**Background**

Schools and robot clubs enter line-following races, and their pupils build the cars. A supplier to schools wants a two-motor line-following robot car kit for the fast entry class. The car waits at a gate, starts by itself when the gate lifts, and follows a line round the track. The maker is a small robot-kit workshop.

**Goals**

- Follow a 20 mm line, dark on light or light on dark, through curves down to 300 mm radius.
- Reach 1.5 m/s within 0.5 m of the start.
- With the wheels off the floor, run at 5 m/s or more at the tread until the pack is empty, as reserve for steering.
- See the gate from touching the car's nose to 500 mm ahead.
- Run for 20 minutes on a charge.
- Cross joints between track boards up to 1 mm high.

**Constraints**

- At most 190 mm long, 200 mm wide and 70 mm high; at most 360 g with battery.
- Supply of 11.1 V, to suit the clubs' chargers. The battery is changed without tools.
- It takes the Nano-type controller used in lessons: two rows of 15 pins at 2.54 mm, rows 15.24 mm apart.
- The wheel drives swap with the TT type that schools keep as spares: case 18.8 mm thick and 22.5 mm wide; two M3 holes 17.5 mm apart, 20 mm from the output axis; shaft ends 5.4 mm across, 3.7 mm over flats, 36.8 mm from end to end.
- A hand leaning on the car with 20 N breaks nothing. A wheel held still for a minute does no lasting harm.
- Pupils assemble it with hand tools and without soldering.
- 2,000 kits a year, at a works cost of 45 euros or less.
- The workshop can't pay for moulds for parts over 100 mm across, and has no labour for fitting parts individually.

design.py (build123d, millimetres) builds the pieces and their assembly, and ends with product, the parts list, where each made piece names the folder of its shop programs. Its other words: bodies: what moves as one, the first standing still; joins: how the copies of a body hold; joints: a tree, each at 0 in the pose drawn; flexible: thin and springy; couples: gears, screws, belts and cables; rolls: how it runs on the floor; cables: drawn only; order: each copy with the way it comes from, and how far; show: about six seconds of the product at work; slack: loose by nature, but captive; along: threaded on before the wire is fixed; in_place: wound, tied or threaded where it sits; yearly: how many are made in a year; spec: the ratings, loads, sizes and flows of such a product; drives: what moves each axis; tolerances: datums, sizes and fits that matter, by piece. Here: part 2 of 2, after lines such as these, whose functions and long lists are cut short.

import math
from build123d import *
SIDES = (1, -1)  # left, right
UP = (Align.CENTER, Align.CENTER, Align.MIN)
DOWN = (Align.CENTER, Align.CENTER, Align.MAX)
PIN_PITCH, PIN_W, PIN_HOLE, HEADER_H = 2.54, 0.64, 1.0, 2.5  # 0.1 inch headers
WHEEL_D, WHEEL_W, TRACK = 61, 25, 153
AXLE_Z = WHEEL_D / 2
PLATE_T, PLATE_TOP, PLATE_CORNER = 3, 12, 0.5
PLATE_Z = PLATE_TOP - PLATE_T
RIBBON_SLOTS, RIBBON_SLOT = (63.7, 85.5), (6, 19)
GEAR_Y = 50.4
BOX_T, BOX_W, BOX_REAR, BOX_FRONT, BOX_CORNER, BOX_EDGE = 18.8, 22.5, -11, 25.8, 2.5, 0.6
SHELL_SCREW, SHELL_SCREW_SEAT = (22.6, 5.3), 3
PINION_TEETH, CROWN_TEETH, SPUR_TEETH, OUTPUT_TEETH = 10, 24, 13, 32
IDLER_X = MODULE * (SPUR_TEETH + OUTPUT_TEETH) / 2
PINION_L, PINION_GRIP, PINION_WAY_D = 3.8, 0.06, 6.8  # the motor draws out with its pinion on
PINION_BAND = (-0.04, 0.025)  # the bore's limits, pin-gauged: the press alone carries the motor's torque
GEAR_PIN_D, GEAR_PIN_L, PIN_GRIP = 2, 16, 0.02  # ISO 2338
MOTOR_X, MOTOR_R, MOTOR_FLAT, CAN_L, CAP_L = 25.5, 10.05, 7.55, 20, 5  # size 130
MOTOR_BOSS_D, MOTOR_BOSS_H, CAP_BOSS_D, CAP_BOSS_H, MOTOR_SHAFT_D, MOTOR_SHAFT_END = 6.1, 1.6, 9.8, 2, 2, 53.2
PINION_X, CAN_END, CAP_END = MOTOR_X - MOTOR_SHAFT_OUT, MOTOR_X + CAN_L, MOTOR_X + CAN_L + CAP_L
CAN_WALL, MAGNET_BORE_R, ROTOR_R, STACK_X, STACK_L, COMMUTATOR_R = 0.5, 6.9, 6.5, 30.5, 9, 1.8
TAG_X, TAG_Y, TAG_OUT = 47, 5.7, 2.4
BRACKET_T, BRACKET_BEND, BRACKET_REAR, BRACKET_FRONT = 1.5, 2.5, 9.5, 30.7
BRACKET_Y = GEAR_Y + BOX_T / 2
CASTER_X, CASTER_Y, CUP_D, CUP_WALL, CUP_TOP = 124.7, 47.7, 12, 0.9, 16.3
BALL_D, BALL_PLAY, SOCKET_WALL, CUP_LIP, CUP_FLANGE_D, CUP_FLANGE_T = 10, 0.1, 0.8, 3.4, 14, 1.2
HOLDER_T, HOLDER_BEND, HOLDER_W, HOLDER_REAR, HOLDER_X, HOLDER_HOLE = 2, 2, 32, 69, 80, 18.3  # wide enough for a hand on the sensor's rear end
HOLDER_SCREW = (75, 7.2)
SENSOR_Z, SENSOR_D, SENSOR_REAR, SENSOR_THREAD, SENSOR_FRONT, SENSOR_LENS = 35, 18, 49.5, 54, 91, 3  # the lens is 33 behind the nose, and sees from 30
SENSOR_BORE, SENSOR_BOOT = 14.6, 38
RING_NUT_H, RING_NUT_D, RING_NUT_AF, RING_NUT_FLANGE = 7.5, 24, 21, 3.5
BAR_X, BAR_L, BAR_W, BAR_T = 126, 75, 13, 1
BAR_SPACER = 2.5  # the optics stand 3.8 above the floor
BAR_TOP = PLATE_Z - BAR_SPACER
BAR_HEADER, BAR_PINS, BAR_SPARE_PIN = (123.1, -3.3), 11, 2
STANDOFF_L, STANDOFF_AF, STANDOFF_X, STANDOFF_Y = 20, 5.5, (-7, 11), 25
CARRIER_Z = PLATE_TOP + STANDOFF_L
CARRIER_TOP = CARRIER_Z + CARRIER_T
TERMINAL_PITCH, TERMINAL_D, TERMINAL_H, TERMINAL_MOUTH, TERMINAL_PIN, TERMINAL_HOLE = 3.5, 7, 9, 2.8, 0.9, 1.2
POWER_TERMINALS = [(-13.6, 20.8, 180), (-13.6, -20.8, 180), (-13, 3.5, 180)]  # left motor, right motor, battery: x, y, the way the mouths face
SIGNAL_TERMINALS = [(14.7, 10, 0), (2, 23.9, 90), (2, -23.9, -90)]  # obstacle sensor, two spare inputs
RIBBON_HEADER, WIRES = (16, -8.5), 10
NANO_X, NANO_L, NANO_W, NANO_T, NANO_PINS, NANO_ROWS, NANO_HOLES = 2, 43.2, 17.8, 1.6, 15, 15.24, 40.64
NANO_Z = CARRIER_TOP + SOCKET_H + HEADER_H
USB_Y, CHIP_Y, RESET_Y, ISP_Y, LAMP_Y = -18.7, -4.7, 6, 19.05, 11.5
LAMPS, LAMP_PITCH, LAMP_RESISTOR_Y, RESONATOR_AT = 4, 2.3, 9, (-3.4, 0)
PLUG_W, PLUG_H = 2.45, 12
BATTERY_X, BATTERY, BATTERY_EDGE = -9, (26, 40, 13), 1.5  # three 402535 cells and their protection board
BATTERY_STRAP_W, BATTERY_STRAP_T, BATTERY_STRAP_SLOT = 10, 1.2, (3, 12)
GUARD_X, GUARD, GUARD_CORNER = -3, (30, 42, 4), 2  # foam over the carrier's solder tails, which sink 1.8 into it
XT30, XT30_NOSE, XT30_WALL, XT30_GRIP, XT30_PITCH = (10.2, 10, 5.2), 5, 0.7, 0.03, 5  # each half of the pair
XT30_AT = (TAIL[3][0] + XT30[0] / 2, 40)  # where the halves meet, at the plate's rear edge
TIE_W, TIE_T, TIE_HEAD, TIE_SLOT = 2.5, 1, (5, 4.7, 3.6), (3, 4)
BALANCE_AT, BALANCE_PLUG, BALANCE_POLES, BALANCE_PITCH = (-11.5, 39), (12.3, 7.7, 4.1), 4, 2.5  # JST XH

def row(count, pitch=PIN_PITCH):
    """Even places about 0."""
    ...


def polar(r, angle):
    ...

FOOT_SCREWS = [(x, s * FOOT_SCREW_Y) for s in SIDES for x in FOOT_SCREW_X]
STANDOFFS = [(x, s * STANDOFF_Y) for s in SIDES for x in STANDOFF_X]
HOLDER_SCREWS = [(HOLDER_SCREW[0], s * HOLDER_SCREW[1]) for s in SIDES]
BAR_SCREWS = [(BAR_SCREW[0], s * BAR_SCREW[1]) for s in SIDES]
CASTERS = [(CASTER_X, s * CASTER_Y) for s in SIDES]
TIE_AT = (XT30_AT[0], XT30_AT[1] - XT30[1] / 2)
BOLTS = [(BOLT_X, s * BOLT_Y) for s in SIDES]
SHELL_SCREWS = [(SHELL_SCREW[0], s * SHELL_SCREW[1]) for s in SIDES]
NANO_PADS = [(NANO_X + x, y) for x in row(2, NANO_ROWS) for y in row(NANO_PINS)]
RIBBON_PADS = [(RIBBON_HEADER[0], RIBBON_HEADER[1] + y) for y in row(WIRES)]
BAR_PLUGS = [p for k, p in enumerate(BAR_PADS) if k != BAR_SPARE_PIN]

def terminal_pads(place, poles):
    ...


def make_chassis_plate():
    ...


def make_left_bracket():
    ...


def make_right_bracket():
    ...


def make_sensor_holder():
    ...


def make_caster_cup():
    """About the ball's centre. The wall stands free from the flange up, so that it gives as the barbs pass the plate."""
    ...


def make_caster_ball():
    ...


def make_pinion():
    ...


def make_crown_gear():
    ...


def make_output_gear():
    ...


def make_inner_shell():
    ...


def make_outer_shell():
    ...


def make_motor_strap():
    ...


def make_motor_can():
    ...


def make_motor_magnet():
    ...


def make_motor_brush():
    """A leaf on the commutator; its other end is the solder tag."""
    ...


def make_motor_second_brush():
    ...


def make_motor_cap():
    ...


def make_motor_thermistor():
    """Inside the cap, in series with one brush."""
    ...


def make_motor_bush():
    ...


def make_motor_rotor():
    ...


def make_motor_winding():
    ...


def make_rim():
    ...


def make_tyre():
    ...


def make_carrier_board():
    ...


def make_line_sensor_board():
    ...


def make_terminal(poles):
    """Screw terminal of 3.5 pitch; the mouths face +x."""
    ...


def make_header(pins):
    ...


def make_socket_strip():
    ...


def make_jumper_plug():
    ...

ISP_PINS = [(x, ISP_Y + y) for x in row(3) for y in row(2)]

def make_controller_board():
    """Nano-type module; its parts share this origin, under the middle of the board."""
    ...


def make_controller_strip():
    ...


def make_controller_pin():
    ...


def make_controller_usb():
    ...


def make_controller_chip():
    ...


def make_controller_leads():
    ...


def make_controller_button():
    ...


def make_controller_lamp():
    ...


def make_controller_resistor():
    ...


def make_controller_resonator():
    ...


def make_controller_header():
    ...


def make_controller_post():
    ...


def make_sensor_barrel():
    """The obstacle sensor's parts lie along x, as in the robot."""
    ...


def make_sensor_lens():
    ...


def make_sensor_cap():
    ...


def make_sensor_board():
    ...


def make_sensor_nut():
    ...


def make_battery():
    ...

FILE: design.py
def band(length, height, t, corner):
    """A band drawn tight round something of that length and height, and round the plate under it; v = 0 is the plate's top."""
    with BuildSketch(Plane.XZ) as loop:
        for grow, mode in ((t, Mode.ADD), (0, Mode.SUBTRACT)):
            with Locations((0, (height - PLATE_T) / 2)):
                RectangleRounded(length + 2 * grow, height + PLATE_T + 2 * grow, corner + grow, mode=mode)
    return loop.sketch


def make_battery_strap():
    with BuildPart() as strap:
        extrude(band(BATTERY[0], BATTERY[2], BATTERY_STRAP_T, 0.1), BATTERY_STRAP_W / 2, both=True)
        with Locations((0, 0, -PLATE_T - BATTERY_STRAP_T)):
            Box(BATTERY[0], BATTERY_STRAP_W, BATTERY_STRAP_T, align=DOWN)  # its ends overlap under the plate
    return strap.part


def make_battery_guard():
    with BuildPart() as guard:
        with BuildSketch():
            RectangleRounded(*GUARD[:2], GUARD_CORNER)
        extrude(amount=GUARD[2])
    return guard.part


def xt30_section(inset=0):
    """The round side keys the pair."""
    with BuildSketch(Plane.XZ) as section:
        with Locations((0, XT30[2] / 2)):
            Rectangle(XT30[0] - 2 * inset, XT30[2] - 2 * inset)
        fillet(section.vertices().group_by(Axis.X)[0], 2.4 - inset)
    return section.sketch


def solder_cups(y):
    return Locations(*[(x, y, XT30[2] / 2) for x in row(2, XT30_PITCH)])


def make_battery_plug():
    """The pack's half of the XT30 pair."""
    with BuildPart() as plug:
        extrude(xt30_section(), XT30[1], dir=(0, 1, 0))
        extrude(xt30_section(XT30_WALL - XT30_GRIP / 2), XT30_NOSE, dir=(0, -1, 0))
        with solder_cups(XT30[1]):
            Cylinder(1.1, 5, rotation=(90, 0, 0), mode=Mode.SUBTRACT)
    return plug.part


def make_battery_socket():
    """The robot's half of the XT30 pair."""
    with BuildPart() as socket:
        extrude(xt30_section(), XT30[1], dir=(0, -1, 0))
        extrude(xt30_section(XT30_WALL), XT30_NOSE + 0.3, dir=(0, -1, 0), mode=Mode.SUBTRACT)
        with solder_cups(-XT30[1]):
            Cylinder(1.1, 5, rotation=(90, 0, 0), mode=Mode.SUBTRACT)
    return socket.part


def make_cable_tie():
    """Round the battery's socket and the plate's edge: the pull of unplugging never reaches the terminal."""
    with BuildPart() as tie:
        extrude(band(XT30[0], XT30[2], TIE_T, 0.1), TIE_W / 2, both=True)
        with Locations((XT30[0] / 2 - TIE_HEAD[0] / 2 + TIE_T, 0, -PLATE_T)):
            Box(*TIE_HEAD, align=DOWN)
    return tie.part


def make_balance_plug():
    with BuildPart() as plug:
        Box(*BALANCE_PLUG, align=UP)
        with Locations(*[(x, 0, BALANCE_PLUG[2] / 2) for x in row(BALANCE_POLES, BALANCE_PITCH)]):
            Box(0.8, BALANCE_PLUG[1], 0.8, mode=Mode.SUBTRACT)
            with Locations((0, -BALANCE_PLUG[1] / 2, 0)):
                Box(1.8, 5, 2.2, mode=Mode.SUBTRACT)
        with Locations(*[(s * BALANCE_PLUG[0] / 3, 0, BALANCE_PLUG[2]) for s in SIDES]):
            Box(0.8, BALANCE_PLUG[1], 0.7, align=UP)  # keys
    return plug.part


# ---------------------------------------------------------------- standard parts

def make_screw(d, length, head_d, head_h, tip=0.12):
    """Pan head with a cross recess."""
    with BuildPart() as screw:
        with BuildSketch(Plane.XZ):
            with BuildLine():
                Polyline((0.28 * head_d, head_h), (0, head_h), (0, -length), (max(d / 2 - tip * d, 0.15), -length), (d / 2, tip * d - length), (d / 2, 0), (head_d / 2, 0), (head_d / 2, 0.4 * head_h))
                RadiusArc((head_d / 2, 0.4 * head_h), (0.28 * head_d, head_h), -0.8 * head_h)
            make_face()
        revolve(axis=Axis.Z)
        with Locations((0, 0, head_h)):
            Box(0.52 * head_d, 0.13 * head_d, head_h, mode=Mode.SUBTRACT)
            Box(0.13 * head_d, 0.52 * head_d, head_h, mode=Mode.SUBTRACT)
    return screw.part


def make_button_screw(d, length, head_d, head_h):
    with BuildPart() as screw:
        with BuildSketch(Plane.XZ):
            with BuildLine():
                Polyline((0.2 * head_d, head_h), (0, head_h), (0, -length), (0.38 * d, -length), (d / 2, 0.12 * d - length), (d / 2, 0), (head_d / 2, 0), (head_d / 2, 0.15 * head_h))
                RadiusArc((head_d / 2, 0.15 * head_h), (0.2 * head_d, head_h), -0.55 * head_d)
            make_face()
        revolve(axis=Axis.Z)
        with BuildSketch(Plane.XY.offset(head_h)):
            RegularPolygon(d / 3, 6, major_radius=False)
        extrude(amount=-0.65 * head_h, mode=Mode.SUBTRACT)
    return screw.part


def make_hexagon(d, flats, height):
    """A nut or a standoff."""
    with BuildPart() as nut:
        Cylinder(0.58 * flats, height, align=UP)
        chamfer(nut.edges().filter_by(GeomType.CIRCLE), 0.07 * flats)
        with BuildSketch():
            RegularPolygon(flats / 2, 6, major_radius=False)
        extrude(amount=height, mode=Mode.INTERSECT)
        Hole(d / 2)
    return nut.part


def make_gear_pin():
    with BuildPart() as pin:
        Cylinder(GEAR_PIN_D / 2, GEAR_PIN_L, align=UP)
        chamfer(pin.edges().filter_by(GeomType.CIRCLE), 0.2)
    return pin.part


def make_bar_spacer():
    with BuildPart() as spacer:
        Cylinder(2, BAR_SPACER, align=UP)
        Hole(1.1)
    return spacer.part


# ---------------------------------------------------------------- places

FLIP = Rot(180, 0, 0)
GEARMOTORS = [Plane((0, s * GEAR_Y, AXLE_Z), x_dir=(1, 0, 0), z_dir=(0, s, 0)).location for s in SIDES]
WHEELS = [g * Pos(0, 0, TRACK / 2 - GEAR_Y) for g in GEARMOTORS]
NANO = Pos(NANO_X, 0, NANO_Z)
NANO_TOP = NANO * Pos(0, 0, NANO_T)
SENSOR = Pos(0, 0, SENSOR_Z)

if __name__ == "__main__":
    inner_shell, outer_shell, strap = make_inner_shell(), make_outer_shell(), make_motor_strap()
    pinion, crown, output, gear_pin = make_pinion(), make_crown_gear(), make_output_gear(), make_gear_pin()
    can, cap, magnet, bush = make_motor_can(), make_motor_cap(), make_motor_magnet(), make_motor_bush()
    rotor, winding, brush, second_brush = make_motor_rotor(), make_motor_winding(), make_motor_brush(), make_motor_second_brush()
    thermistor, resistor = make_motor_thermistor(), make_controller_resistor()
    rim, tyre, cup, ball = make_rim(), make_tyre(), make_caster_cup(), make_caster_ball()
    m3x8, m3x10, m2x8 = make_screw(3, 8, 5.6, 2.4), make_screw(3, 10, 5.6, 2.4), make_screw(2, 8, 4, 1.6)
    m3x25, shell_screw = make_button_screw(3, 25, 5.7, 1.65), make_screw(1.7, 8, 3.2, 1.4, tip=0.8)
    m3_nut, m2_nut, standoff = make_hexagon(3, 5.5, 2.4), make_hexagon(2, 4, 1.6), make_hexagon(3, STANDOFF_AF, STANDOFF_L)
    spacer, sensor_nut, socket, plug = make_bar_spacer(), make_sensor_nut(), make_socket_strip(), make_jumper_plug()
    power_terminal, signal_terminal = make_terminal(2), make_terminal(3)
    strip, pin, post, lamp = make_controller_strip(), make_controller_pin(), make_controller_post(), make_controller_lamp()
    assembly = Compound(children=[
        Pos(0, 0, PLATE_Z) * make_chassis_plate(),  # Chassis plate-1
        Pos(0, BRACKET_Y, PLATE_Z - BRACKET_T) * make_left_bracket(),  # Left motor bracket-1
        Pos(0, -BRACKET_Y, PLATE_Z - BRACKET_T) * make_right_bracket(),  # Right motor bracket-1
        *[Pos(x, y, PLATE_Z - BRACKET_T) * FLIP * m3x10 for x, y in FOOT_SCREWS],  # Screw M3x10
        *[Pos(x, y, PLATE_TOP) * m3_nut for x, y in FOOT_SCREWS],  # Nut M3
        *[g * FLIP * inner_shell for g in GEARMOTORS],  # Inner gearbox shell
        *[g * outer_shell for g in GEARMOTORS],  # Outer gearbox shell
        *[g * Pos(x, y, SHELL_SCREW_SEAT) * shell_screw for g in GEARMOTORS for x, y in SHELL_SCREWS],  # Shell screw
        *[g * Pos(IDLER_X, 0, -GEAR_PIN_L / 2) * gear_pin for g in GEARMOTORS],  # Gear pin
        *[g * Pos(IDLER_X, 0, 0) * crown for g in GEARMOTORS],  # Crown gear
        *[g * output for g in GEARMOTORS],  # Output gear
        *[g * Pos(PINION_X, 0, 0) * Rot(0, 90, 0) * pinion for g in GEARMOTORS],  # Pinion
        *[g * can for g in GEARMOTORS],  # Motor can
        *[g * cap for g in GEARMOTORS],  # Motor cap
        *[g * Rot(turn, 0, 0) * magnet for g in GEARMOTORS for turn in (0, 180)],  # Motor magnet
        *[g * Pos(x, 0, 0) * bush for g in GEARMOTORS for x in (MOTOR_X - MOTOR_BOSS_H, CAP_END - 0.5)],  # Motor bush
        *[g * brush for g in GEARMOTORS],  # Motor brush A
        *[g * second_brush for g in GEARMOTORS],  # Motor brush B
        *[g * thermistor for g in GEARMOTORS],  # Motor thermistor
        *[g * rotor for g in GEARMOTORS],  # Motor rotor
        *[g * winding for g in GEARMOTORS],  # Motor winding
        *[g * strap for g in GEARMOTORS],  # Motor strap
        *[g * Pos(x, y, BOX_T / 2 + BRACKET_T) * m3x25 for g in GEARMOTORS for x, y in BOLTS],  # Screw M3x25
        *[g * Pos(x, y, -BOX_T / 2) * FLIP * m3_nut for g in GEARMOTORS for x, y in BOLTS],  # Nut M3
        *[w * rim for w in WHEELS],  # Rim
        *[w * tyre for w in WHEELS],  # Tyre
        *[Pos(x, y, BALL_D / 2) * cup for x, y in CASTERS],  # Caster cup
        *[Pos(x, y, BALL_D / 2) * ball for x, y in CASTERS],  # Caster ball
        Pos(BAR_X, 0, BAR_TOP) * FLIP * make_line_sensor_board(),  # Line sensor board-1
        Pos(*BAR_HEADER, BAR_TOP) * make_header(BAR_PINS),  # Line bar header-1
        *[Pos(x, y, BAR_TOP) * spacer for x, y in BAR_SCREWS],  # Line bar spacer
        *[Pos(x, y, BAR_TOP - BAR_T) * FLIP * m2x8 for x, y in BAR_SCREWS],  # Screw M2x8
        *[Pos(x, y, PLATE_TOP) * m2_nut for x, y in BAR_SCREWS],  # Nut M2
        Pos(HOLDER_X, 0, PLATE_TOP) * make_sensor_holder(),  # Sensor holder-1
        *[Pos(x, y, PLATE_Z) * FLIP * m3x8 for x, y in HOLDER_SCREWS],  # Screw M3x8
        *[Pos(x, y, PLATE_TOP + HOLDER_T) * Rot(0, 0, 30) * m3_nut for x, y in HOLDER_SCREWS],  # Nut M3
        SENSOR * make_sensor_barrel(),  # Obstacle sensor barrel-1
        SENSOR * make_sensor_lens(),  # Obstacle sensor lens-1
        SENSOR * make_sensor_cap(),  # Obstacle sensor cap-1
        SENSOR * make_sensor_board(),  # Obstacle sensor board-1
        *[SENSOR * Pos(x, 0, 0) * Rot(0, turn, 0) * Rot(0, 0, 30) * sensor_nut for x, turn in ((HOLDER_X, -90), (HOLDER_X + HOLDER_T, 90))],  # Sensor nut
        *[Pos(x, y, PLATE_TOP) * standoff for x, y in STANDOFFS],  # Standoff
        *[Pos(x, y, PLATE_Z) * FLIP * m3x8 for x, y in STANDOFFS],  # Screw M3x8
        *[Pos(x, y, CARRIER_TOP) * m3x8 for x, y in STANDOFFS],  # Screw M3x8
        Pos(0, 0, CARRIER_Z) * make_carrier_board(),  # Carrier board-1
        *[Pos(x, y, CARRIER_TOP) * Rot(0, 0, way) * power_terminal for x, y, way in POWER_TERMINALS],  # Power terminal
        *[Pos(x, y, CARRIER_TOP) * Rot(0, 0, way) * signal_terminal for x, y, way in SIGNAL_TERMINALS],  # Signal terminal
        Pos(*RIBBON_HEADER, CARRIER_TOP) * make_header(WIRES),  # Ribbon header-1
        *[Pos(NANO_X + x, 0, CARRIER_TOP) * socket for x in row(2, NANO_ROWS)],  # Socket strip
        NANO * make_controller_board(),  # Controller module-1
        *[NANO * Pos(x, 0, 0) * strip for x in row(2, NANO_ROWS)],  # Controller strip
        *[Pos(x, y, NANO_Z) * pin for x, y in NANO_PADS],  # Controller pin
        NANO_TOP * Pos(0, USB_Y, 0) * make_controller_usb(),  # Controller USB socket-1
        NANO_TOP * Pos(0, CHIP_Y, 0) * Rot(0, 0, 45) * make_controller_chip(),  # Controller chip-1
        NANO_TOP * Pos(0, CHIP_Y, 0) * Rot(0, 0, 45) * make_controller_leads(),  # Controller chip leads-1
        NANO_TOP * Pos(0, RESET_Y, 0) * make_controller_button(),  # Controller reset button-1
        *[NANO_TOP * Pos(x, LAMP_Y, 0) * lamp for x in row(LAMPS, LAMP_PITCH)],  # Controller LED
        *[NANO_TOP * Pos(x, LAMP_RESISTOR_Y, 0) * resistor for x in row(LAMPS, LAMP_PITCH)],  # Controller resistor
        NANO_TOP * Pos(*RESONATOR_AT, 0) * Rot(0, 0, 45) * make_controller_resonator(),  # Controller resonator-1
        NANO_TOP * Pos(0, ISP_Y, 0) * make_controller_header(),  # Controller ISP header-1
        *[NANO_TOP * Pos(x, y, HEADER_H) * post for x, y in ISP_PINS],  # Controller ISP pin
        *[Pos(x, y, BAR_TOP + HEADER_H) * plug for x, y in BAR_PLUGS],  # Jumper plug
        *[Pos(x, y, CARRIER_TOP + HEADER_H) * plug for x, y in RIBBON_PADS],  # Jumper plug
        Pos(GUARD_X, 0, CARRIER_Z - GUARD[2]) * make_battery_guard(),  # Battery guard-1
        Pos(BATTERY_X, 0, PLATE_TOP) * make_battery(),  # Battery-1
        Pos(BATTERY_X, 0, PLATE_TOP) * make_battery_strap(),  # Battery strap-1
        Pos(*XT30_AT, PLATE_TOP) * make_battery_plug(),  # Battery plug-1
        Pos(*XT30_AT, PLATE_TOP) * make_battery_socket(),  # Battery socket-1
        Pos(*TIE_AT, PLATE_TOP) * make_cable_tie(),  # Cable tie-1
        Pos(*BALANCE_AT, PLATE_TOP) * make_balance_plug(),  # Balance plug-1
    ])


# ---------------------------------------------------------------- the product

def copies(name, *numbers):
    return [f"{name}-{k}" for k in numbers]


def first(name, count):
    return copies(name, *range(1, count + 1))


def put(names, way=None, travel=30):
    names = [names] if isinstance(names, str) else names
    return {"put": names, "from": list(way), "travel": travel} if way else {"put": names}


def cable(d, colour, *points):
    """points: (x, y, z, dx, dy, dz), all on the frame."""
    return {"d": d, "finish": f"{colour} plastic", "through": [["frame", list(p[:3]), list(p[3:])] for p in points]}


WIRE_D, LEAD_D, BATTERY_LEAD_D, BALANCE_LEAD_D = 1.35, 1.5, 1.8, 1  # 28, 22, 20 and 26 AWG
RIBBON_COLOURS = ["#161616", "#f2f2f2", "#bdbdc2", "#6a3fb0", "#1f6fd8", "#17a673", "#f4d23a", "#f5873a", "#e3262a", "#9c6650"]
BLACK, BLUE, YELLOW, RED, BROWN = (RIBBON_COLOURS[k] for k in (0, 4, 6, 8, 9))
MOUTH_Z = CARRIER_TOP + TERMINAL_MOUTH


def ribbon_wire(k):
    y, (x0, y0), (x1, y1) = row(WIRES, WIRE_D + 0.05)[k], BAR_PLUGS[k], RIBBON_PADS[k]
    z0, z1, loop = BAR_TOP + HEADER_H + PLUG_H - 1.4, CARRIER_TOP + HEADER_H + PLUG_H - 1.4, RIBBON_HEADER[1] + 3 + 1.25 * y
    fan, tuck = y - y0, loop - y1
    return cable(WIRE_D, RIBBON_COLOURS[k], (x0, y0, z0, 0, 0, 1), (x0 - 4.8, y0 + fan / 9, z0 + 4.5, -1, fan / 22, -0.08), (103, y0 + 0.88 * fan, 19.2, -1, fan / 40, -0.36),
                 (RIBBON_SLOTS[1], y, PLATE_Z + 1.5, -1, 0, -0.95), (HOLDER_SCREW[0], y, 5.4, -1, 0, 0), (RIBBON_SLOTS[0], y, PLATE_Z + 1.5, -1, 0, 0.95),
                 (44, y, 18.5, -1, 0, 0), (22, y - 1, 16, -1, -0.1, 0), (13, y - 2, 22.5, 0, -0.1, 1), (20, loop, 29, 1, 0, 0.3),
                 (28.5, y1 + tuck / 2, 42, 0, -tuck / 25, 1), (x1 + 5.5, y1, z1 + 5, -1, 0, 0), (x1, y1, z1, 0, 0, -1))


def motor_lead(s, k):
    """One of the twisted pair from the solder tags to the motor's terminal; k is 1 or -1."""
    x, y, _ = POWER_TERMINALS[SIDES.index(s)]
    run, twist = GEAR_Y - BOX_T / 2 - 7, 0.9 * k
    pole = y + s * k * TERMINAL_PITCH / 2
    return cable(LEAD_D, RED if k * s > 0 else BLACK, (TAG_X, s * (GEAR_Y - MOTOR_FLAT - TAG_OUT), AXLE_Z + k * TAG_Y, -1, -0.4 * s, -0.2 - 0.4 * k),
                 (33, s * (run + 1.5 + twist), 27.5, -1, -0.2 * s, -0.3 - 0.3 * k), (22, s * run, 23 - twist, -1, 0, -0.25), (10, s * (run - twist), 21.5, -1, 0, 0),
                 (-4, s * run, 22 + twist, -1, 0, 0.15), (-16 + twist, s * (run - 0.5), 27 + twist, -1, -0.2 * s, 1), (-22.8 - 0.8 * s + twist / 3, pole + s * 6.5, 33.5 + twist, 0, -s, 0.7),
                 (x - 2, pole, MOUTH_Z, 1, 0, 0), (x, pole, MOUTH_Z, 1, 0, 0))


def sensor_wire(k, colour):
    x, y = terminal_pads(SIGNAL_TERMINALS[0], 3)[k]
    dy, dz = polar(0.8, math.radians(210 - 120 * k))
    return cable(1.3, colour, (SENSOR_REAR, dy, SENSOR_Z + dz, -1, 0, 0), (SENSOR_BOOT, dy, SENSOR_Z + dz, -1, 0, 0),
                 (21, 6 + 1.4 * k, 26, -1, 0.2, -0.3), (16, 9 + 1.4 * k, 21, 0, 0.5, -1), (22, 11.5 + 1.4 * k, 16, 1, 0.2, 0), (29.5, 11 + 1.5 * k, 27, 0, -0.2, 1),
                 (x + 6, y, MOUTH_Z, -1, 0, 0), (x, y, MOUTH_Z, -1, 0, 0))


def battery_leads(k, colour):
    """From the pack to its plug, and from the socket to the terminal, above the pack's way out; k is 1 or -1."""
    (x, y, _), px = POWER_TERMINALS[2], XT30_AT[0] + k * XT30_PITCH / 2
    inboard, outboard, low, pole = XT30_AT[1] - XT30[1], XT30_AT[1] + XT30[1], PLATE_TOP + XT30[2] / 2, y + k * TERMINAL_PITCH / 2
    lead = BATTERY_X - 7 + 1.2 * k
    return [cable(BATTERY_LEAD_D, colour, (lead, BATTERY[1] / 2, 21.5, 0, 1, 0), (lead, 36, 20, 0, 1, 0), (lead, outboard, 22, 0, 1, 0.1),
                  ((lead + px) / 2, outboard + 6.5 - 0.8 * k, (22 + low) / 2, px - lead, 0, low - 22), (px, outboard, low, 0, -1, 0), (px, outboard - 2, low, 0, -1, 0)),
            cable(BATTERY_LEAD_D, colour, (px, inboard + 2, low, 0, -1, 0), (px, inboard, low, 0, -1, 0), (px, inboard - 6.5, low + 6.5, 0, 0, 1), (px, 17, 29.5, 0, -1, 0.5),
                  (-24.5 + 1.2 * k, pole + 5.5, 34, 0.15, -1, 0.4), (x - 2.5, pole, MOUTH_Z, 1, 0, 0), (x, pole, MOUTH_Z, 1, 0, 0))]


def balance_lead(k, colour):
    """From each end and each tap of the cells to the plug that the charger takes."""
    start, end = BATTERY_X - 6 + row(BALANCE_POLES, BALANCE_LEAD_D + 0.1)[k], BALANCE_AT[0] + row(BALANCE_POLES, BALANCE_PITCH)[k]
    mouth, low = BALANCE_AT[1] - BALANCE_PLUG[1] / 2, PLATE_TOP + BALANCE_PLUG[2] / 2
    return cable(BALANCE_LEAD_D, colour, (start, BATTERY[1] / 2, 16, 0, 1, 0), (start, 25, 15.5, 0, 1, -0.1), (end, mouth, low, 0, 1, 0), (end, mouth + 2, low, 0, 1, 0))


# Wound for the pack, so that full duty is its rated speed: 14 ohms and 8.3 mN m an ampere; 0.2 A rated; on a full pack 13650 rpm free and 0.9 A stalled.
# The PTC thermistor in its cap holds 0.25 A, passes a start, and cuts a stall in about 3 s
MOTOR = "brushed DC motor 130, 6-12 V, shaft 2 x 9.5, with PTC protector; at 11.1 V 2.2 W input, 12000 rpm, 1.2 mN m rated, 6 mN m stalled"
CONTROLLER = "Nano controller module, ATmega328P, 5 V, 16 MHz, mini USB"
OBSTACLE = "infrared obstacle sensor E18-D80NK, M18 x 1, 5 V 25 mA, 30 to 800 mm"
CONTROLLER_PARTS = [*first("Controller module", 1), *first("Controller strip", 2), *first("Controller pin", 2 * NANO_PINS), "Controller USB socket-1", "Controller chip-1", "Controller chip leads-1",
                    "Controller reset button-1", *first("Controller LED", LAMPS), *first("Controller resistor", LAMPS), "Controller resonator-1", "Controller ISP header-1", *first("Controller ISP pin", 6)]
ABOVE, BELOW, AHEAD, BEHIND = (0, 0, 1), (0, 0, -1), (1, 0, 0), (-1, 0, 0)
NAMED = [(1, 1, "left"), (2, -1, "right")]


def gearmotor_steps(k, s, name):
    out, pair = (0, s, 0), (2 * k - 1, 2 * k)
    motor = [f"Motor {part}-{k}" for part in ("can", "cap", "brush A", "brush B", "thermistor", "rotor", "winding")] + copies("Motor magnet", *pair) + copies("Motor bush", *pair)
    return [{"group": f"{name} motor", "steps": [put(motor), put(f"Pinion-{k}", BEHIND, 10)]},
            {"group": f"{name} gearmotor", "steps": [put(f"Inner gearbox shell-{k}"), put(f"Gear pin-{k}", out), put(f"Crown gear-{k}", out), put(f"Output gear-{k}", out, 35), put(f"@{name} motor", out),
                                                     put(f"Outer gearbox shell-{k}", out), put(copies("Shell screw", *pair), out, 20)]},
            put(f"@{name} gearmotor", (0, -s, 0), 30), put(copies("Screw M3x25", *pair), out), put(copies("Nut M3", *[4 + n for n in pair]), (0, -s, 0), 8), put(f"Motor strap-{k}", AHEAD)]


product = {
    "name": "Line following robot car kit",
    "yearly": 2000,
    "pieces": {
        "Chassis plate": {"folder": "chassis_plate", "material": "acrylic", "finish": "#2a2fd6 plastic"},
        "Left motor bracket": {"folder": "left_bracket", "material": "steel DC01", "finish": "black paint"},
        "Right motor bracket": {"folder": "right_bracket", "material": "steel DC01", "finish": "black paint"},
        "Inner gearbox shell": {"folder": "inner_shell", "material": "ABS", "finish": "#f2e545 plastic"},
        "Outer gearbox shell": {"folder": "outer_shell", "material": "ABS", "finish": "#f2e545 plastic"},
        "Pinion": {"folder": "pinion", "material": "acetal (POM)", "finish": "white plastic"},
        "Crown gear": {"folder": "crown_gear", "material": "PA6", "finish": "white plastic"},
        "Output gear": {"folder": "output_gear", "material": "acetal (POM)", "finish": "white plastic"},
        "Motor strap": {"folder": "motor_strap", "material": "TPU", "finish": "clear", "flexible": True},
        "Rim": {"folder": "rim", "material": "ABS", "finish": "#f0d028 plastic"},
        "Tyre": {"folder": "tyre", "material": "silicone", "finish": "#f5392f plastic"},
        "Caster cup": {"folder": "caster_cup", "material": "PP", "finish": "#dcdcee plastic", "flexible": True},  # the thin lip gives as the ball goes in, and the thin wall as the barbs pass the plate
        "Sensor holder": {"folder": "sensor_holder", "material": "acrylic", "finish": "clear"},
        "Battery guard": {"folder": "battery_guard", "material": "foam", "finish": "black plastic"},  # closed-cell EVA, self-adhesive
        "Carrier board": {"folder": "carrier_board", "material": "FR4", "finish": "#e0241c plastic"},
        "Line sensor board": {"folder": "line_sensor_board", "material": "FR4", "finish": "#e0241c plastic"},
        "Caster ball": {"bought": "acetal ball 10 mm", "material": "acetal (POM)", "finish": "#dcdcee plastic", "grams": 0.74},
        "Gear pin": {"bought": f"ISO2338 {GEAR_PIN_D}x{GEAR_PIN_L}"},
        "Shell screw": {"bought": "TAPPING 1.7x8"},
        "Screw M3x8": {"bought": "ISO7045 M3x8"},
        "Screw M3x10": {"bought": "ISO7045 M3x10"},
        "Screw M3x25": {"bought": "ISO7380 M3x25", "finish": "zinc steel"},
        "Screw M2x8": {"bought": "ISO7045 M2x8"},
        "Nut M3": {"bought": "ISO4032 M3"},
        "Nut M2": {"bought": "ISO4032 M2"},
        "Line bar spacer": {"bought": "round spacer M2 x 2.5, bore 2.2, outside 4, nylon", "material": "nylon", "finish": "white plastic", "grams": 0.03},
        "Standoff": {"bought": "brass spacer pillar, hexagonal, M3 x 20, tapped through", "material": "brass", "finish": "#4a3a2c metal", "grams": 3.5,
                     "threads": [{"male": False, "d": 3, "pitch": 0.5, "from": [0, 0, z], "to": [0, 0, STANDOFF_L / 2]} for z in (0, STANDOFF_L)]},
        "Motor can": {"bought": MOTOR, "material": "steel", "finish": "zinc steel", "grams": 5.4},
        "Motor cap": {"bought": MOTOR, "material": "nylon", "finish": "#e8281e plastic", "grams": 1.1},
        "Motor magnet": {"bought": MOTOR, "material": "ferrite", "finish": "dark grey plastic", "grams": 2.1},
        "Motor bush": {"bought": MOTOR, "material": "bronze", "finish": "brass", "grams": 0.1},
        "Motor brush A": {"bought": MOTOR, "material": "phosphor bronze", "finish": "zinc steel", "grams": 0.1},
        "Motor brush B": {"bought": MOTOR, "material": "phosphor bronze", "finish": "zinc steel", "grams": 0.1},
        "Motor thermistor": {"bought": MOTOR, "material": "epoxy", "finish": "#c8a038 plastic", "grams": 0.05},
        "Motor rotor": {"bought": MOTOR, "material": "steel", "finish": "steel", "grams": 4.6},
        "Motor winding": {"bought": MOTOR, "material": "copper", "finish": "copper", "grams": 1.8},
        "Obstacle sensor barrel": {"bought": OBSTACLE, "material": "ABS", "finish": "#fbb016 plastic", "grams": 4,
                                   "threads": [{"male": True, "d": SENSOR_D, "pitch": 1, "from": [SENSOR_THREAD, 0, 0], "to": [SENSOR_FRONT, 0, 0]}]},
        "Obstacle sensor lens": {"bought": OBSTACLE, "material": "PC", "finish": "#2c1024 plastic", "grams": 0.8},
        "Obstacle sensor cap": {"bought": OBSTACLE, "material": "ABS", "finish": "black plastic", "grams": 1},
        "Obstacle sensor board": {"bought": OBSTACLE, "material": "FR4", "finish": "green plastic", "grams": 3},
        "Sensor nut": {"bought": "plastic sensor nut M18 x 1", "material": "nylon", "finish": "black plastic", "grams": 1.4,
                       "threads": [{"male": False, "d": SENSOR_D, "pitch": 1, "from": [0, 0, 0], "to": [0, 0, RING_NUT_H]}]},
        "Power terminal": {"bought": "screw terminal block, 2 poles, pcb 3.5 mm, 300 V, 10 A", "material": "nylon", "finish": "#3a9a76 plastic", "grams": 1.1},
        "Signal terminal": {"bought": "screw terminal block, 3 poles, pcb 3.5 mm, 300 V, 10 A", "material": "nylon", "finish": "#3a9a76 plastic", "grams": 1.6},
        "Ribbon header": {"bought": "pin header connector 1 x 10, 2.54 mm, 3 A", "material": "nylon", "finish": "black plastic", "grams": 0.6},
        "Line bar header": {"bought": "pin header connector 1 x 11, 2.54 mm, 3 A", "material": "nylon", "finish": "black plastic", "grams": 0.65},
        "Socket strip": {"bought": "pin socket 1 x 15, 2.54 mm, 3 A", "material": "nylon", "finish": "black plastic", "grams": 1.2},
        "Jumper plug": {"bought": "female crimp connector of a jumper wire, 1 pole, 2.54 mm, 3 A", "material": "nylon", "finish": "black plastic", "grams": 0.12},
        "Controller module": {"bought": CONTROLLER, "material": "FR4", "finish": "#1c5590 plastic", "grams": 2.9},
        "Controller strip": {"bought": CONTROLLER, "material": "nylon", "finish": "black plastic", "grams": 0.3},
        "Controller pin": {"bought": CONTROLLER, "material": "brass", "finish": "zinc steel", "grams": 0.045},
        "Controller USB socket": {"bought": CONTROLLER, "material": "steel", "finish": "steel", "grams": 0.7},
        "Controller chip": {"bought": CONTROLLER, "material": "epoxy", "finish": "#303032 plastic", "grams": 0.12},
        "Controller chip leads": {"bought": CONTROLLER, "material": "copper", "finish": "zinc steel", "grams": 0.04},
        "Controller reset button": {"bought": CONTROLLER, "material": "steel", "finish": "steel", "grams": 0.1},
        "Controller LED": {"bought": CONTROLLER, "material": "epoxy", "finish": "white plastic", "grams": 0.01},
        "Controller resistor": {"bought": CONTROLLER, "material": "ceramic", "finish": "black plastic", "grams": 0.002},
        "Controller resonator": {"bought": CONTROLLER, "material": "ceramic", "finish": "steel", "grams": 0.02},
        "Controller ISP header": {"bought": CONTROLLER, "material": "nylon", "finish": "black plastic", "grams": 0.12},
        "Controller ISP pin": {"bought": CONTROLLER, "material": "brass", "finish": "zinc steel", "grams": 0.02},
        "Battery": {"bought": "lithium polymer battery pack 3S, 11.1 V, 0.3 Ah, 30 C, with protection board (short circuit, overcharge, deep discharge) and balance lead", "material": "lithium polymer", "finish": "#1c1c26 plastic", "grams": 27},  # charged off the robot
        "Battery strap": {"bought": "back-to-back hook-and-loop strap 10 x 115", "material": "nylon", "finish": "black plastic", "grams": 0.6, "flexible": True},
        "Battery plug": {"bought": "XT30 battery plug, female contacts, keyed, 15 A", "material": "nylon", "finish": "#e8c020 plastic", "grams": 1},
        "Battery socket": {"bought": "XT30 battery socket, male contacts, keyed, 15 A", "material": "nylon", "finish": "#e8c020 plastic", "grams": 1},
        "Balance plug": {"bought": "JST XH balance plug, 4 poles, 2.5 mm, keyed, 3 A", "material": "nylon", "finish": "white plastic", "grams": 0.4},
        "Cable tie": {"bought": "cable tie 2.5 x 100, nylon, 80 N", "material": "pa66", "finish": "black plastic", "grams": 0.2, "flexible": True},
    },
    "bodies": {"frame": ["Chassis plate-1"], **{f"{name} {body}": [f"{piece}-{k}" for piece in pieces] for k, s, name in NAMED for body, pieces in (
        ("wheel", ("Output gear", "Rim", "Tyre")), ("crown gear", ("Crown gear",)), ("rotor", ("Motor rotor", "Motor winding", "Pinion")), ("caster", ("Caster ball",)))}},
    "joins": [
        *[[f"{a}-{k}", f"{b}-{k}", "press"] for k in (1, 2) for a, b in (("Rim", "Output gear"), ("Pinion", "Motor rotor"))],
        *[[f"Tyre-{k}", f"Rim-{k}", "press"] for k in (1, 2)],  # stretched on between the lips
        *[[f"Gear pin-{k}", f"Inner gearbox shell-{k}", "press"] for k in (1, 2)],  # a light seat; the blind holes of the two shells keep the pin
        *[[cup, "Chassis plate-1", "snap"] for cup in first("Caster cup", 2)],
        *[[f"Motor strap-{k}", f"{side} gearbox shell-{k}", "snap"] for k in (1, 2) for side in ("Inner", "Outer")],
        *[[part, "Carrier board-1", "solder"] for part in (*first("Power terminal", 3), *first("Signal terminal", 3), *first("Socket strip", 2), "Ribbon header-1")],
        ["Line bar header-1", "Line sensor board-1", "solder"],
        *[[f"Controller pin-{k}", f"Socket strip-{1 + (k > NANO_PINS)}", "press"] for k in range(1, 2 * NANO_PINS + 1)],  # sprung contacts, unplugged by hand
        *[[f"Jumper plug-{k}", "Line bar header-1" if k <= WIRES else "Ribbon header-1", "press"] for k in range(1, 2 * WIRES + 1)],  # sprung contacts, unplugged by hand
        ["Battery guard-1", "Carrier board-1", "glue"],
        *[[loop, held, "tie"] for loop, part in (("Battery strap-1", "Battery-1"), ("Cable tie-1", "Battery socket-1")) for held in (part, "Chassis plate-1")],
        ["Battery plug-1", "Battery socket-1", "press"],  # sprung contacts, unplugged by hand
    ],
    "joints": [joint for k, s, name in NAMED for joint in (
        {"name": f"{name} wheel", "type": "hinge", "on": "frame", "moves": f"{name} wheel", "at": [0, s * GEAR_Y, AXLE_Z], "axis": [0, 1, 0]},
        {"name": f"{name} crown gear", "type": "hinge", "on": "frame", "moves": f"{name} crown gear", "at": [IDLER_X, s * GEAR_Y, AXLE_Z], "axis": [0, 1, 0]},
        {"name": f"{name} rotor", "type": "hinge", "on": "frame", "moves": f"{name} rotor", "at": [STACK_X, s * GEAR_Y, AXLE_Z], "axis": [1, 0, 0]},
        {"name": f"{name} caster", "type": "ball", "on": "frame", "moves": f"{name} caster", "at": [CASTER_X, s * CASTER_Y, BALL_D / 2], "axis": [0, 0, 1], "range": [-180, 180], "slack": True})],  # the balls roll without end
    "couples": [couple for k, s, name in NAMED for couple in (
        {"follows": f"{name} crown gear", "drive": f"{name} wheel", "ratio": -OUTPUT_TEETH / SPUR_TEETH, "between": [f"Crown gear-{k}", f"Output gear-{k}"]},
        {"follows": f"{name} rotor", "drive": f"{name} crown gear", "ratio": s * CROWN_TEETH / PINION_TEETH, "between": [f"Pinion-{k}", f"Crown gear-{k}"]})],
    # 1.2 and 6 mN m at the motor on 11.1 V, through 5.9:1 at 85%; 2000 rpm
    "drives": [{"joint": f"{name} wheel", "by": [f"Motor can-{k}", f"Motor rotor-{k}"], "rated": 0.006, "peak": 0.03, "speed": 12000, "brake": False} for k, s, name in NAMED],
    "rolls": {"along": [1, 0, 0], "wheels": [[f"{name} wheel", f"Tyre-{k}"] for k, s, name in NAMED]},
    # Rails
    #   11.1 V, 0.6 A running, 1.9 A with both motors stalled on a full pack: the pack's protection board, XT30 pair, terminal J1, 8 A fuse F1, reverse-polarity MOSFET Q1, main switch MOSFET Q2,
    #   to the MOSFET bridges on drivers U1 and U2 (6 A lasting, 8 A peak each; the fuse limits their sum) and the converter
    #   5 V, 0.2 A: converter U3, to the controller A1, the line bar and the obstacle sensor
    #   Power switch SW1 works Q2, and is the stop: off, the pack is cut from bridges and converter and gives no current, with or without the USB lead.
    #   Under 9.7 V U3 stops, and with it the controller and the bridges; at 3 V a cell the pack's own board opens.
    # Loads and inputs
    #   left motor, 0.9 A at most, pulsed at 20 kHz: U1, terminal J2, red and black pair; right motor: U2, terminal J3, red and black pair
    #   line bar, 5 V 70 mA: header J7, ribbon (black ground, white 5 V, grey to brown A0 to A7)
    #   obstacle sensor, 5 V 25 mA: terminal J4 (blue ground, brown 5 V, black D12)
    #   start button SW2 on D3, ahead of the axle; track colour switch SW3 on D8 and the colour lamp on D2, all on the carrier; spare inputs J5 and J6
    "cables": [
        *[ribbon_wire(k) for k in range(WIRES)],
        *[motor_lead(s, k) for s in SIDES for k in SIDES],
        *[sensor_wire(k, colour) for k, colour in enumerate((BLUE, BROWN, BLACK))],
        *battery_leads(1, RED), *battery_leads(-1, BLACK),
        *[balance_lead(k, colour) for k, colour in enumerate((BLACK, BLUE, YELLOW, RED))],
    ],

    "order": [
        put("Chassis plate-1"),
        *[step for k, s, name in NAMED for step in ({"group": f"{name} caster", "steps": [put(f"Caster cup-{k}"), put(f"Caster ball-{k}", BELOW, 15)]}, put(f"@{name} caster", BELOW, 20))],
        put(["Left motor bracket-1"], (0, 1, 0), 40), put(["Right motor bracket-1"], (0, -1, 0), 40),
        put(first("Screw M3x10", 4), BELOW, 15), put(first("Nut M3", 4), ABOVE, 10),
        *[step for named in NAMED for step in gearmotor_steps(*named)],
        {"group": "line bar", "steps": [put("Line sensor board-1"), put("Line bar header-1", ABOVE, 10), put(first("Screw M2x8", 2), BELOW, 12), put(first("Line bar spacer", 2), ABOVE, 12)]},
        put("@line bar", BELOW, 20), put(first("Nut M2", 2), ABOVE, 10),
        put("Sensor holder-1", ABOVE), put(first("Screw M3x8", 2), BELOW, 15), put(copies("Nut M3", 9, 10), ABOVE, 40),
        {"group": "obstacle sensor", "steps": [put([f"Obstacle sensor {part}-1" for part in ("barrel", "lens", "cap", "board")]), put("Sensor nut-1", BEHIND, 40)]},
        put("@obstacle sensor", BEHIND, 30), put("Sensor nut-2", AHEAD),
        put(first("Standoff", 4), ABOVE), put(copies("Screw M3x8", 3, 4, 5, 6), BELOW, 12),
        {"group": "carrier", "steps": [put("Carrier board-1"), put(first("Socket strip", 2), ABOVE, 10), put("Ribbon header-1", ABOVE, 10), put(first("Power terminal", 3), ABOVE, 15), put(first("Signal terminal", 3), ABOVE, 15),
                                       put("Battery guard-1", BELOW, 10)]},
        put("@carrier", ABOVE, 40), put(copies("Screw M3x8", 7, 8, 9, 10), ABOVE, 20), put(CONTROLLER_PARTS, ABOVE, 15),
        *[put(copies("Jumper plug", *range(start, 2 * WIRES + 1, 2)), ABOVE, 15) for start in (1, 2)],
        put("Battery socket-1", ABOVE, 10), {"put": ["Cable tie-1"], "in_place": "tied"},
        *[step for k, s, name in NAMED for step in ({"group": f"{name} wheel", "steps": [put(f"Rim-{k}"), put(f"Tyre-{k}", (0, s, 0), 30)]}, put(f"@{name} wheel", (0, s, 0), 15))],
        put("Battery-1", BEHIND, 40), {"put": ["Battery strap-1"], "in_place": "threaded"}, put("Balance plug-1", ABOVE, 2), put("Battery plug-1", (0, 1, 0), 7),
    ],
    "show": [{"light": True, "seconds": 0.5}, {"move": {"roll": 60}, "seconds": 1}, {"move": {"roll": 0}, "seconds": 1}, {"light": True, "seconds": 0.5}, {"move": {"roll": 600}, "seconds": 3}],
    "tolerances": {"Pinion": {"features": [{"at": [0, 0, PINION_L / 2], "size": list(PINION_BAND)}]}},
    "spec": {"size": [170, 178, WHEEL_D], "grams": 320, "volts": 11.1},
}
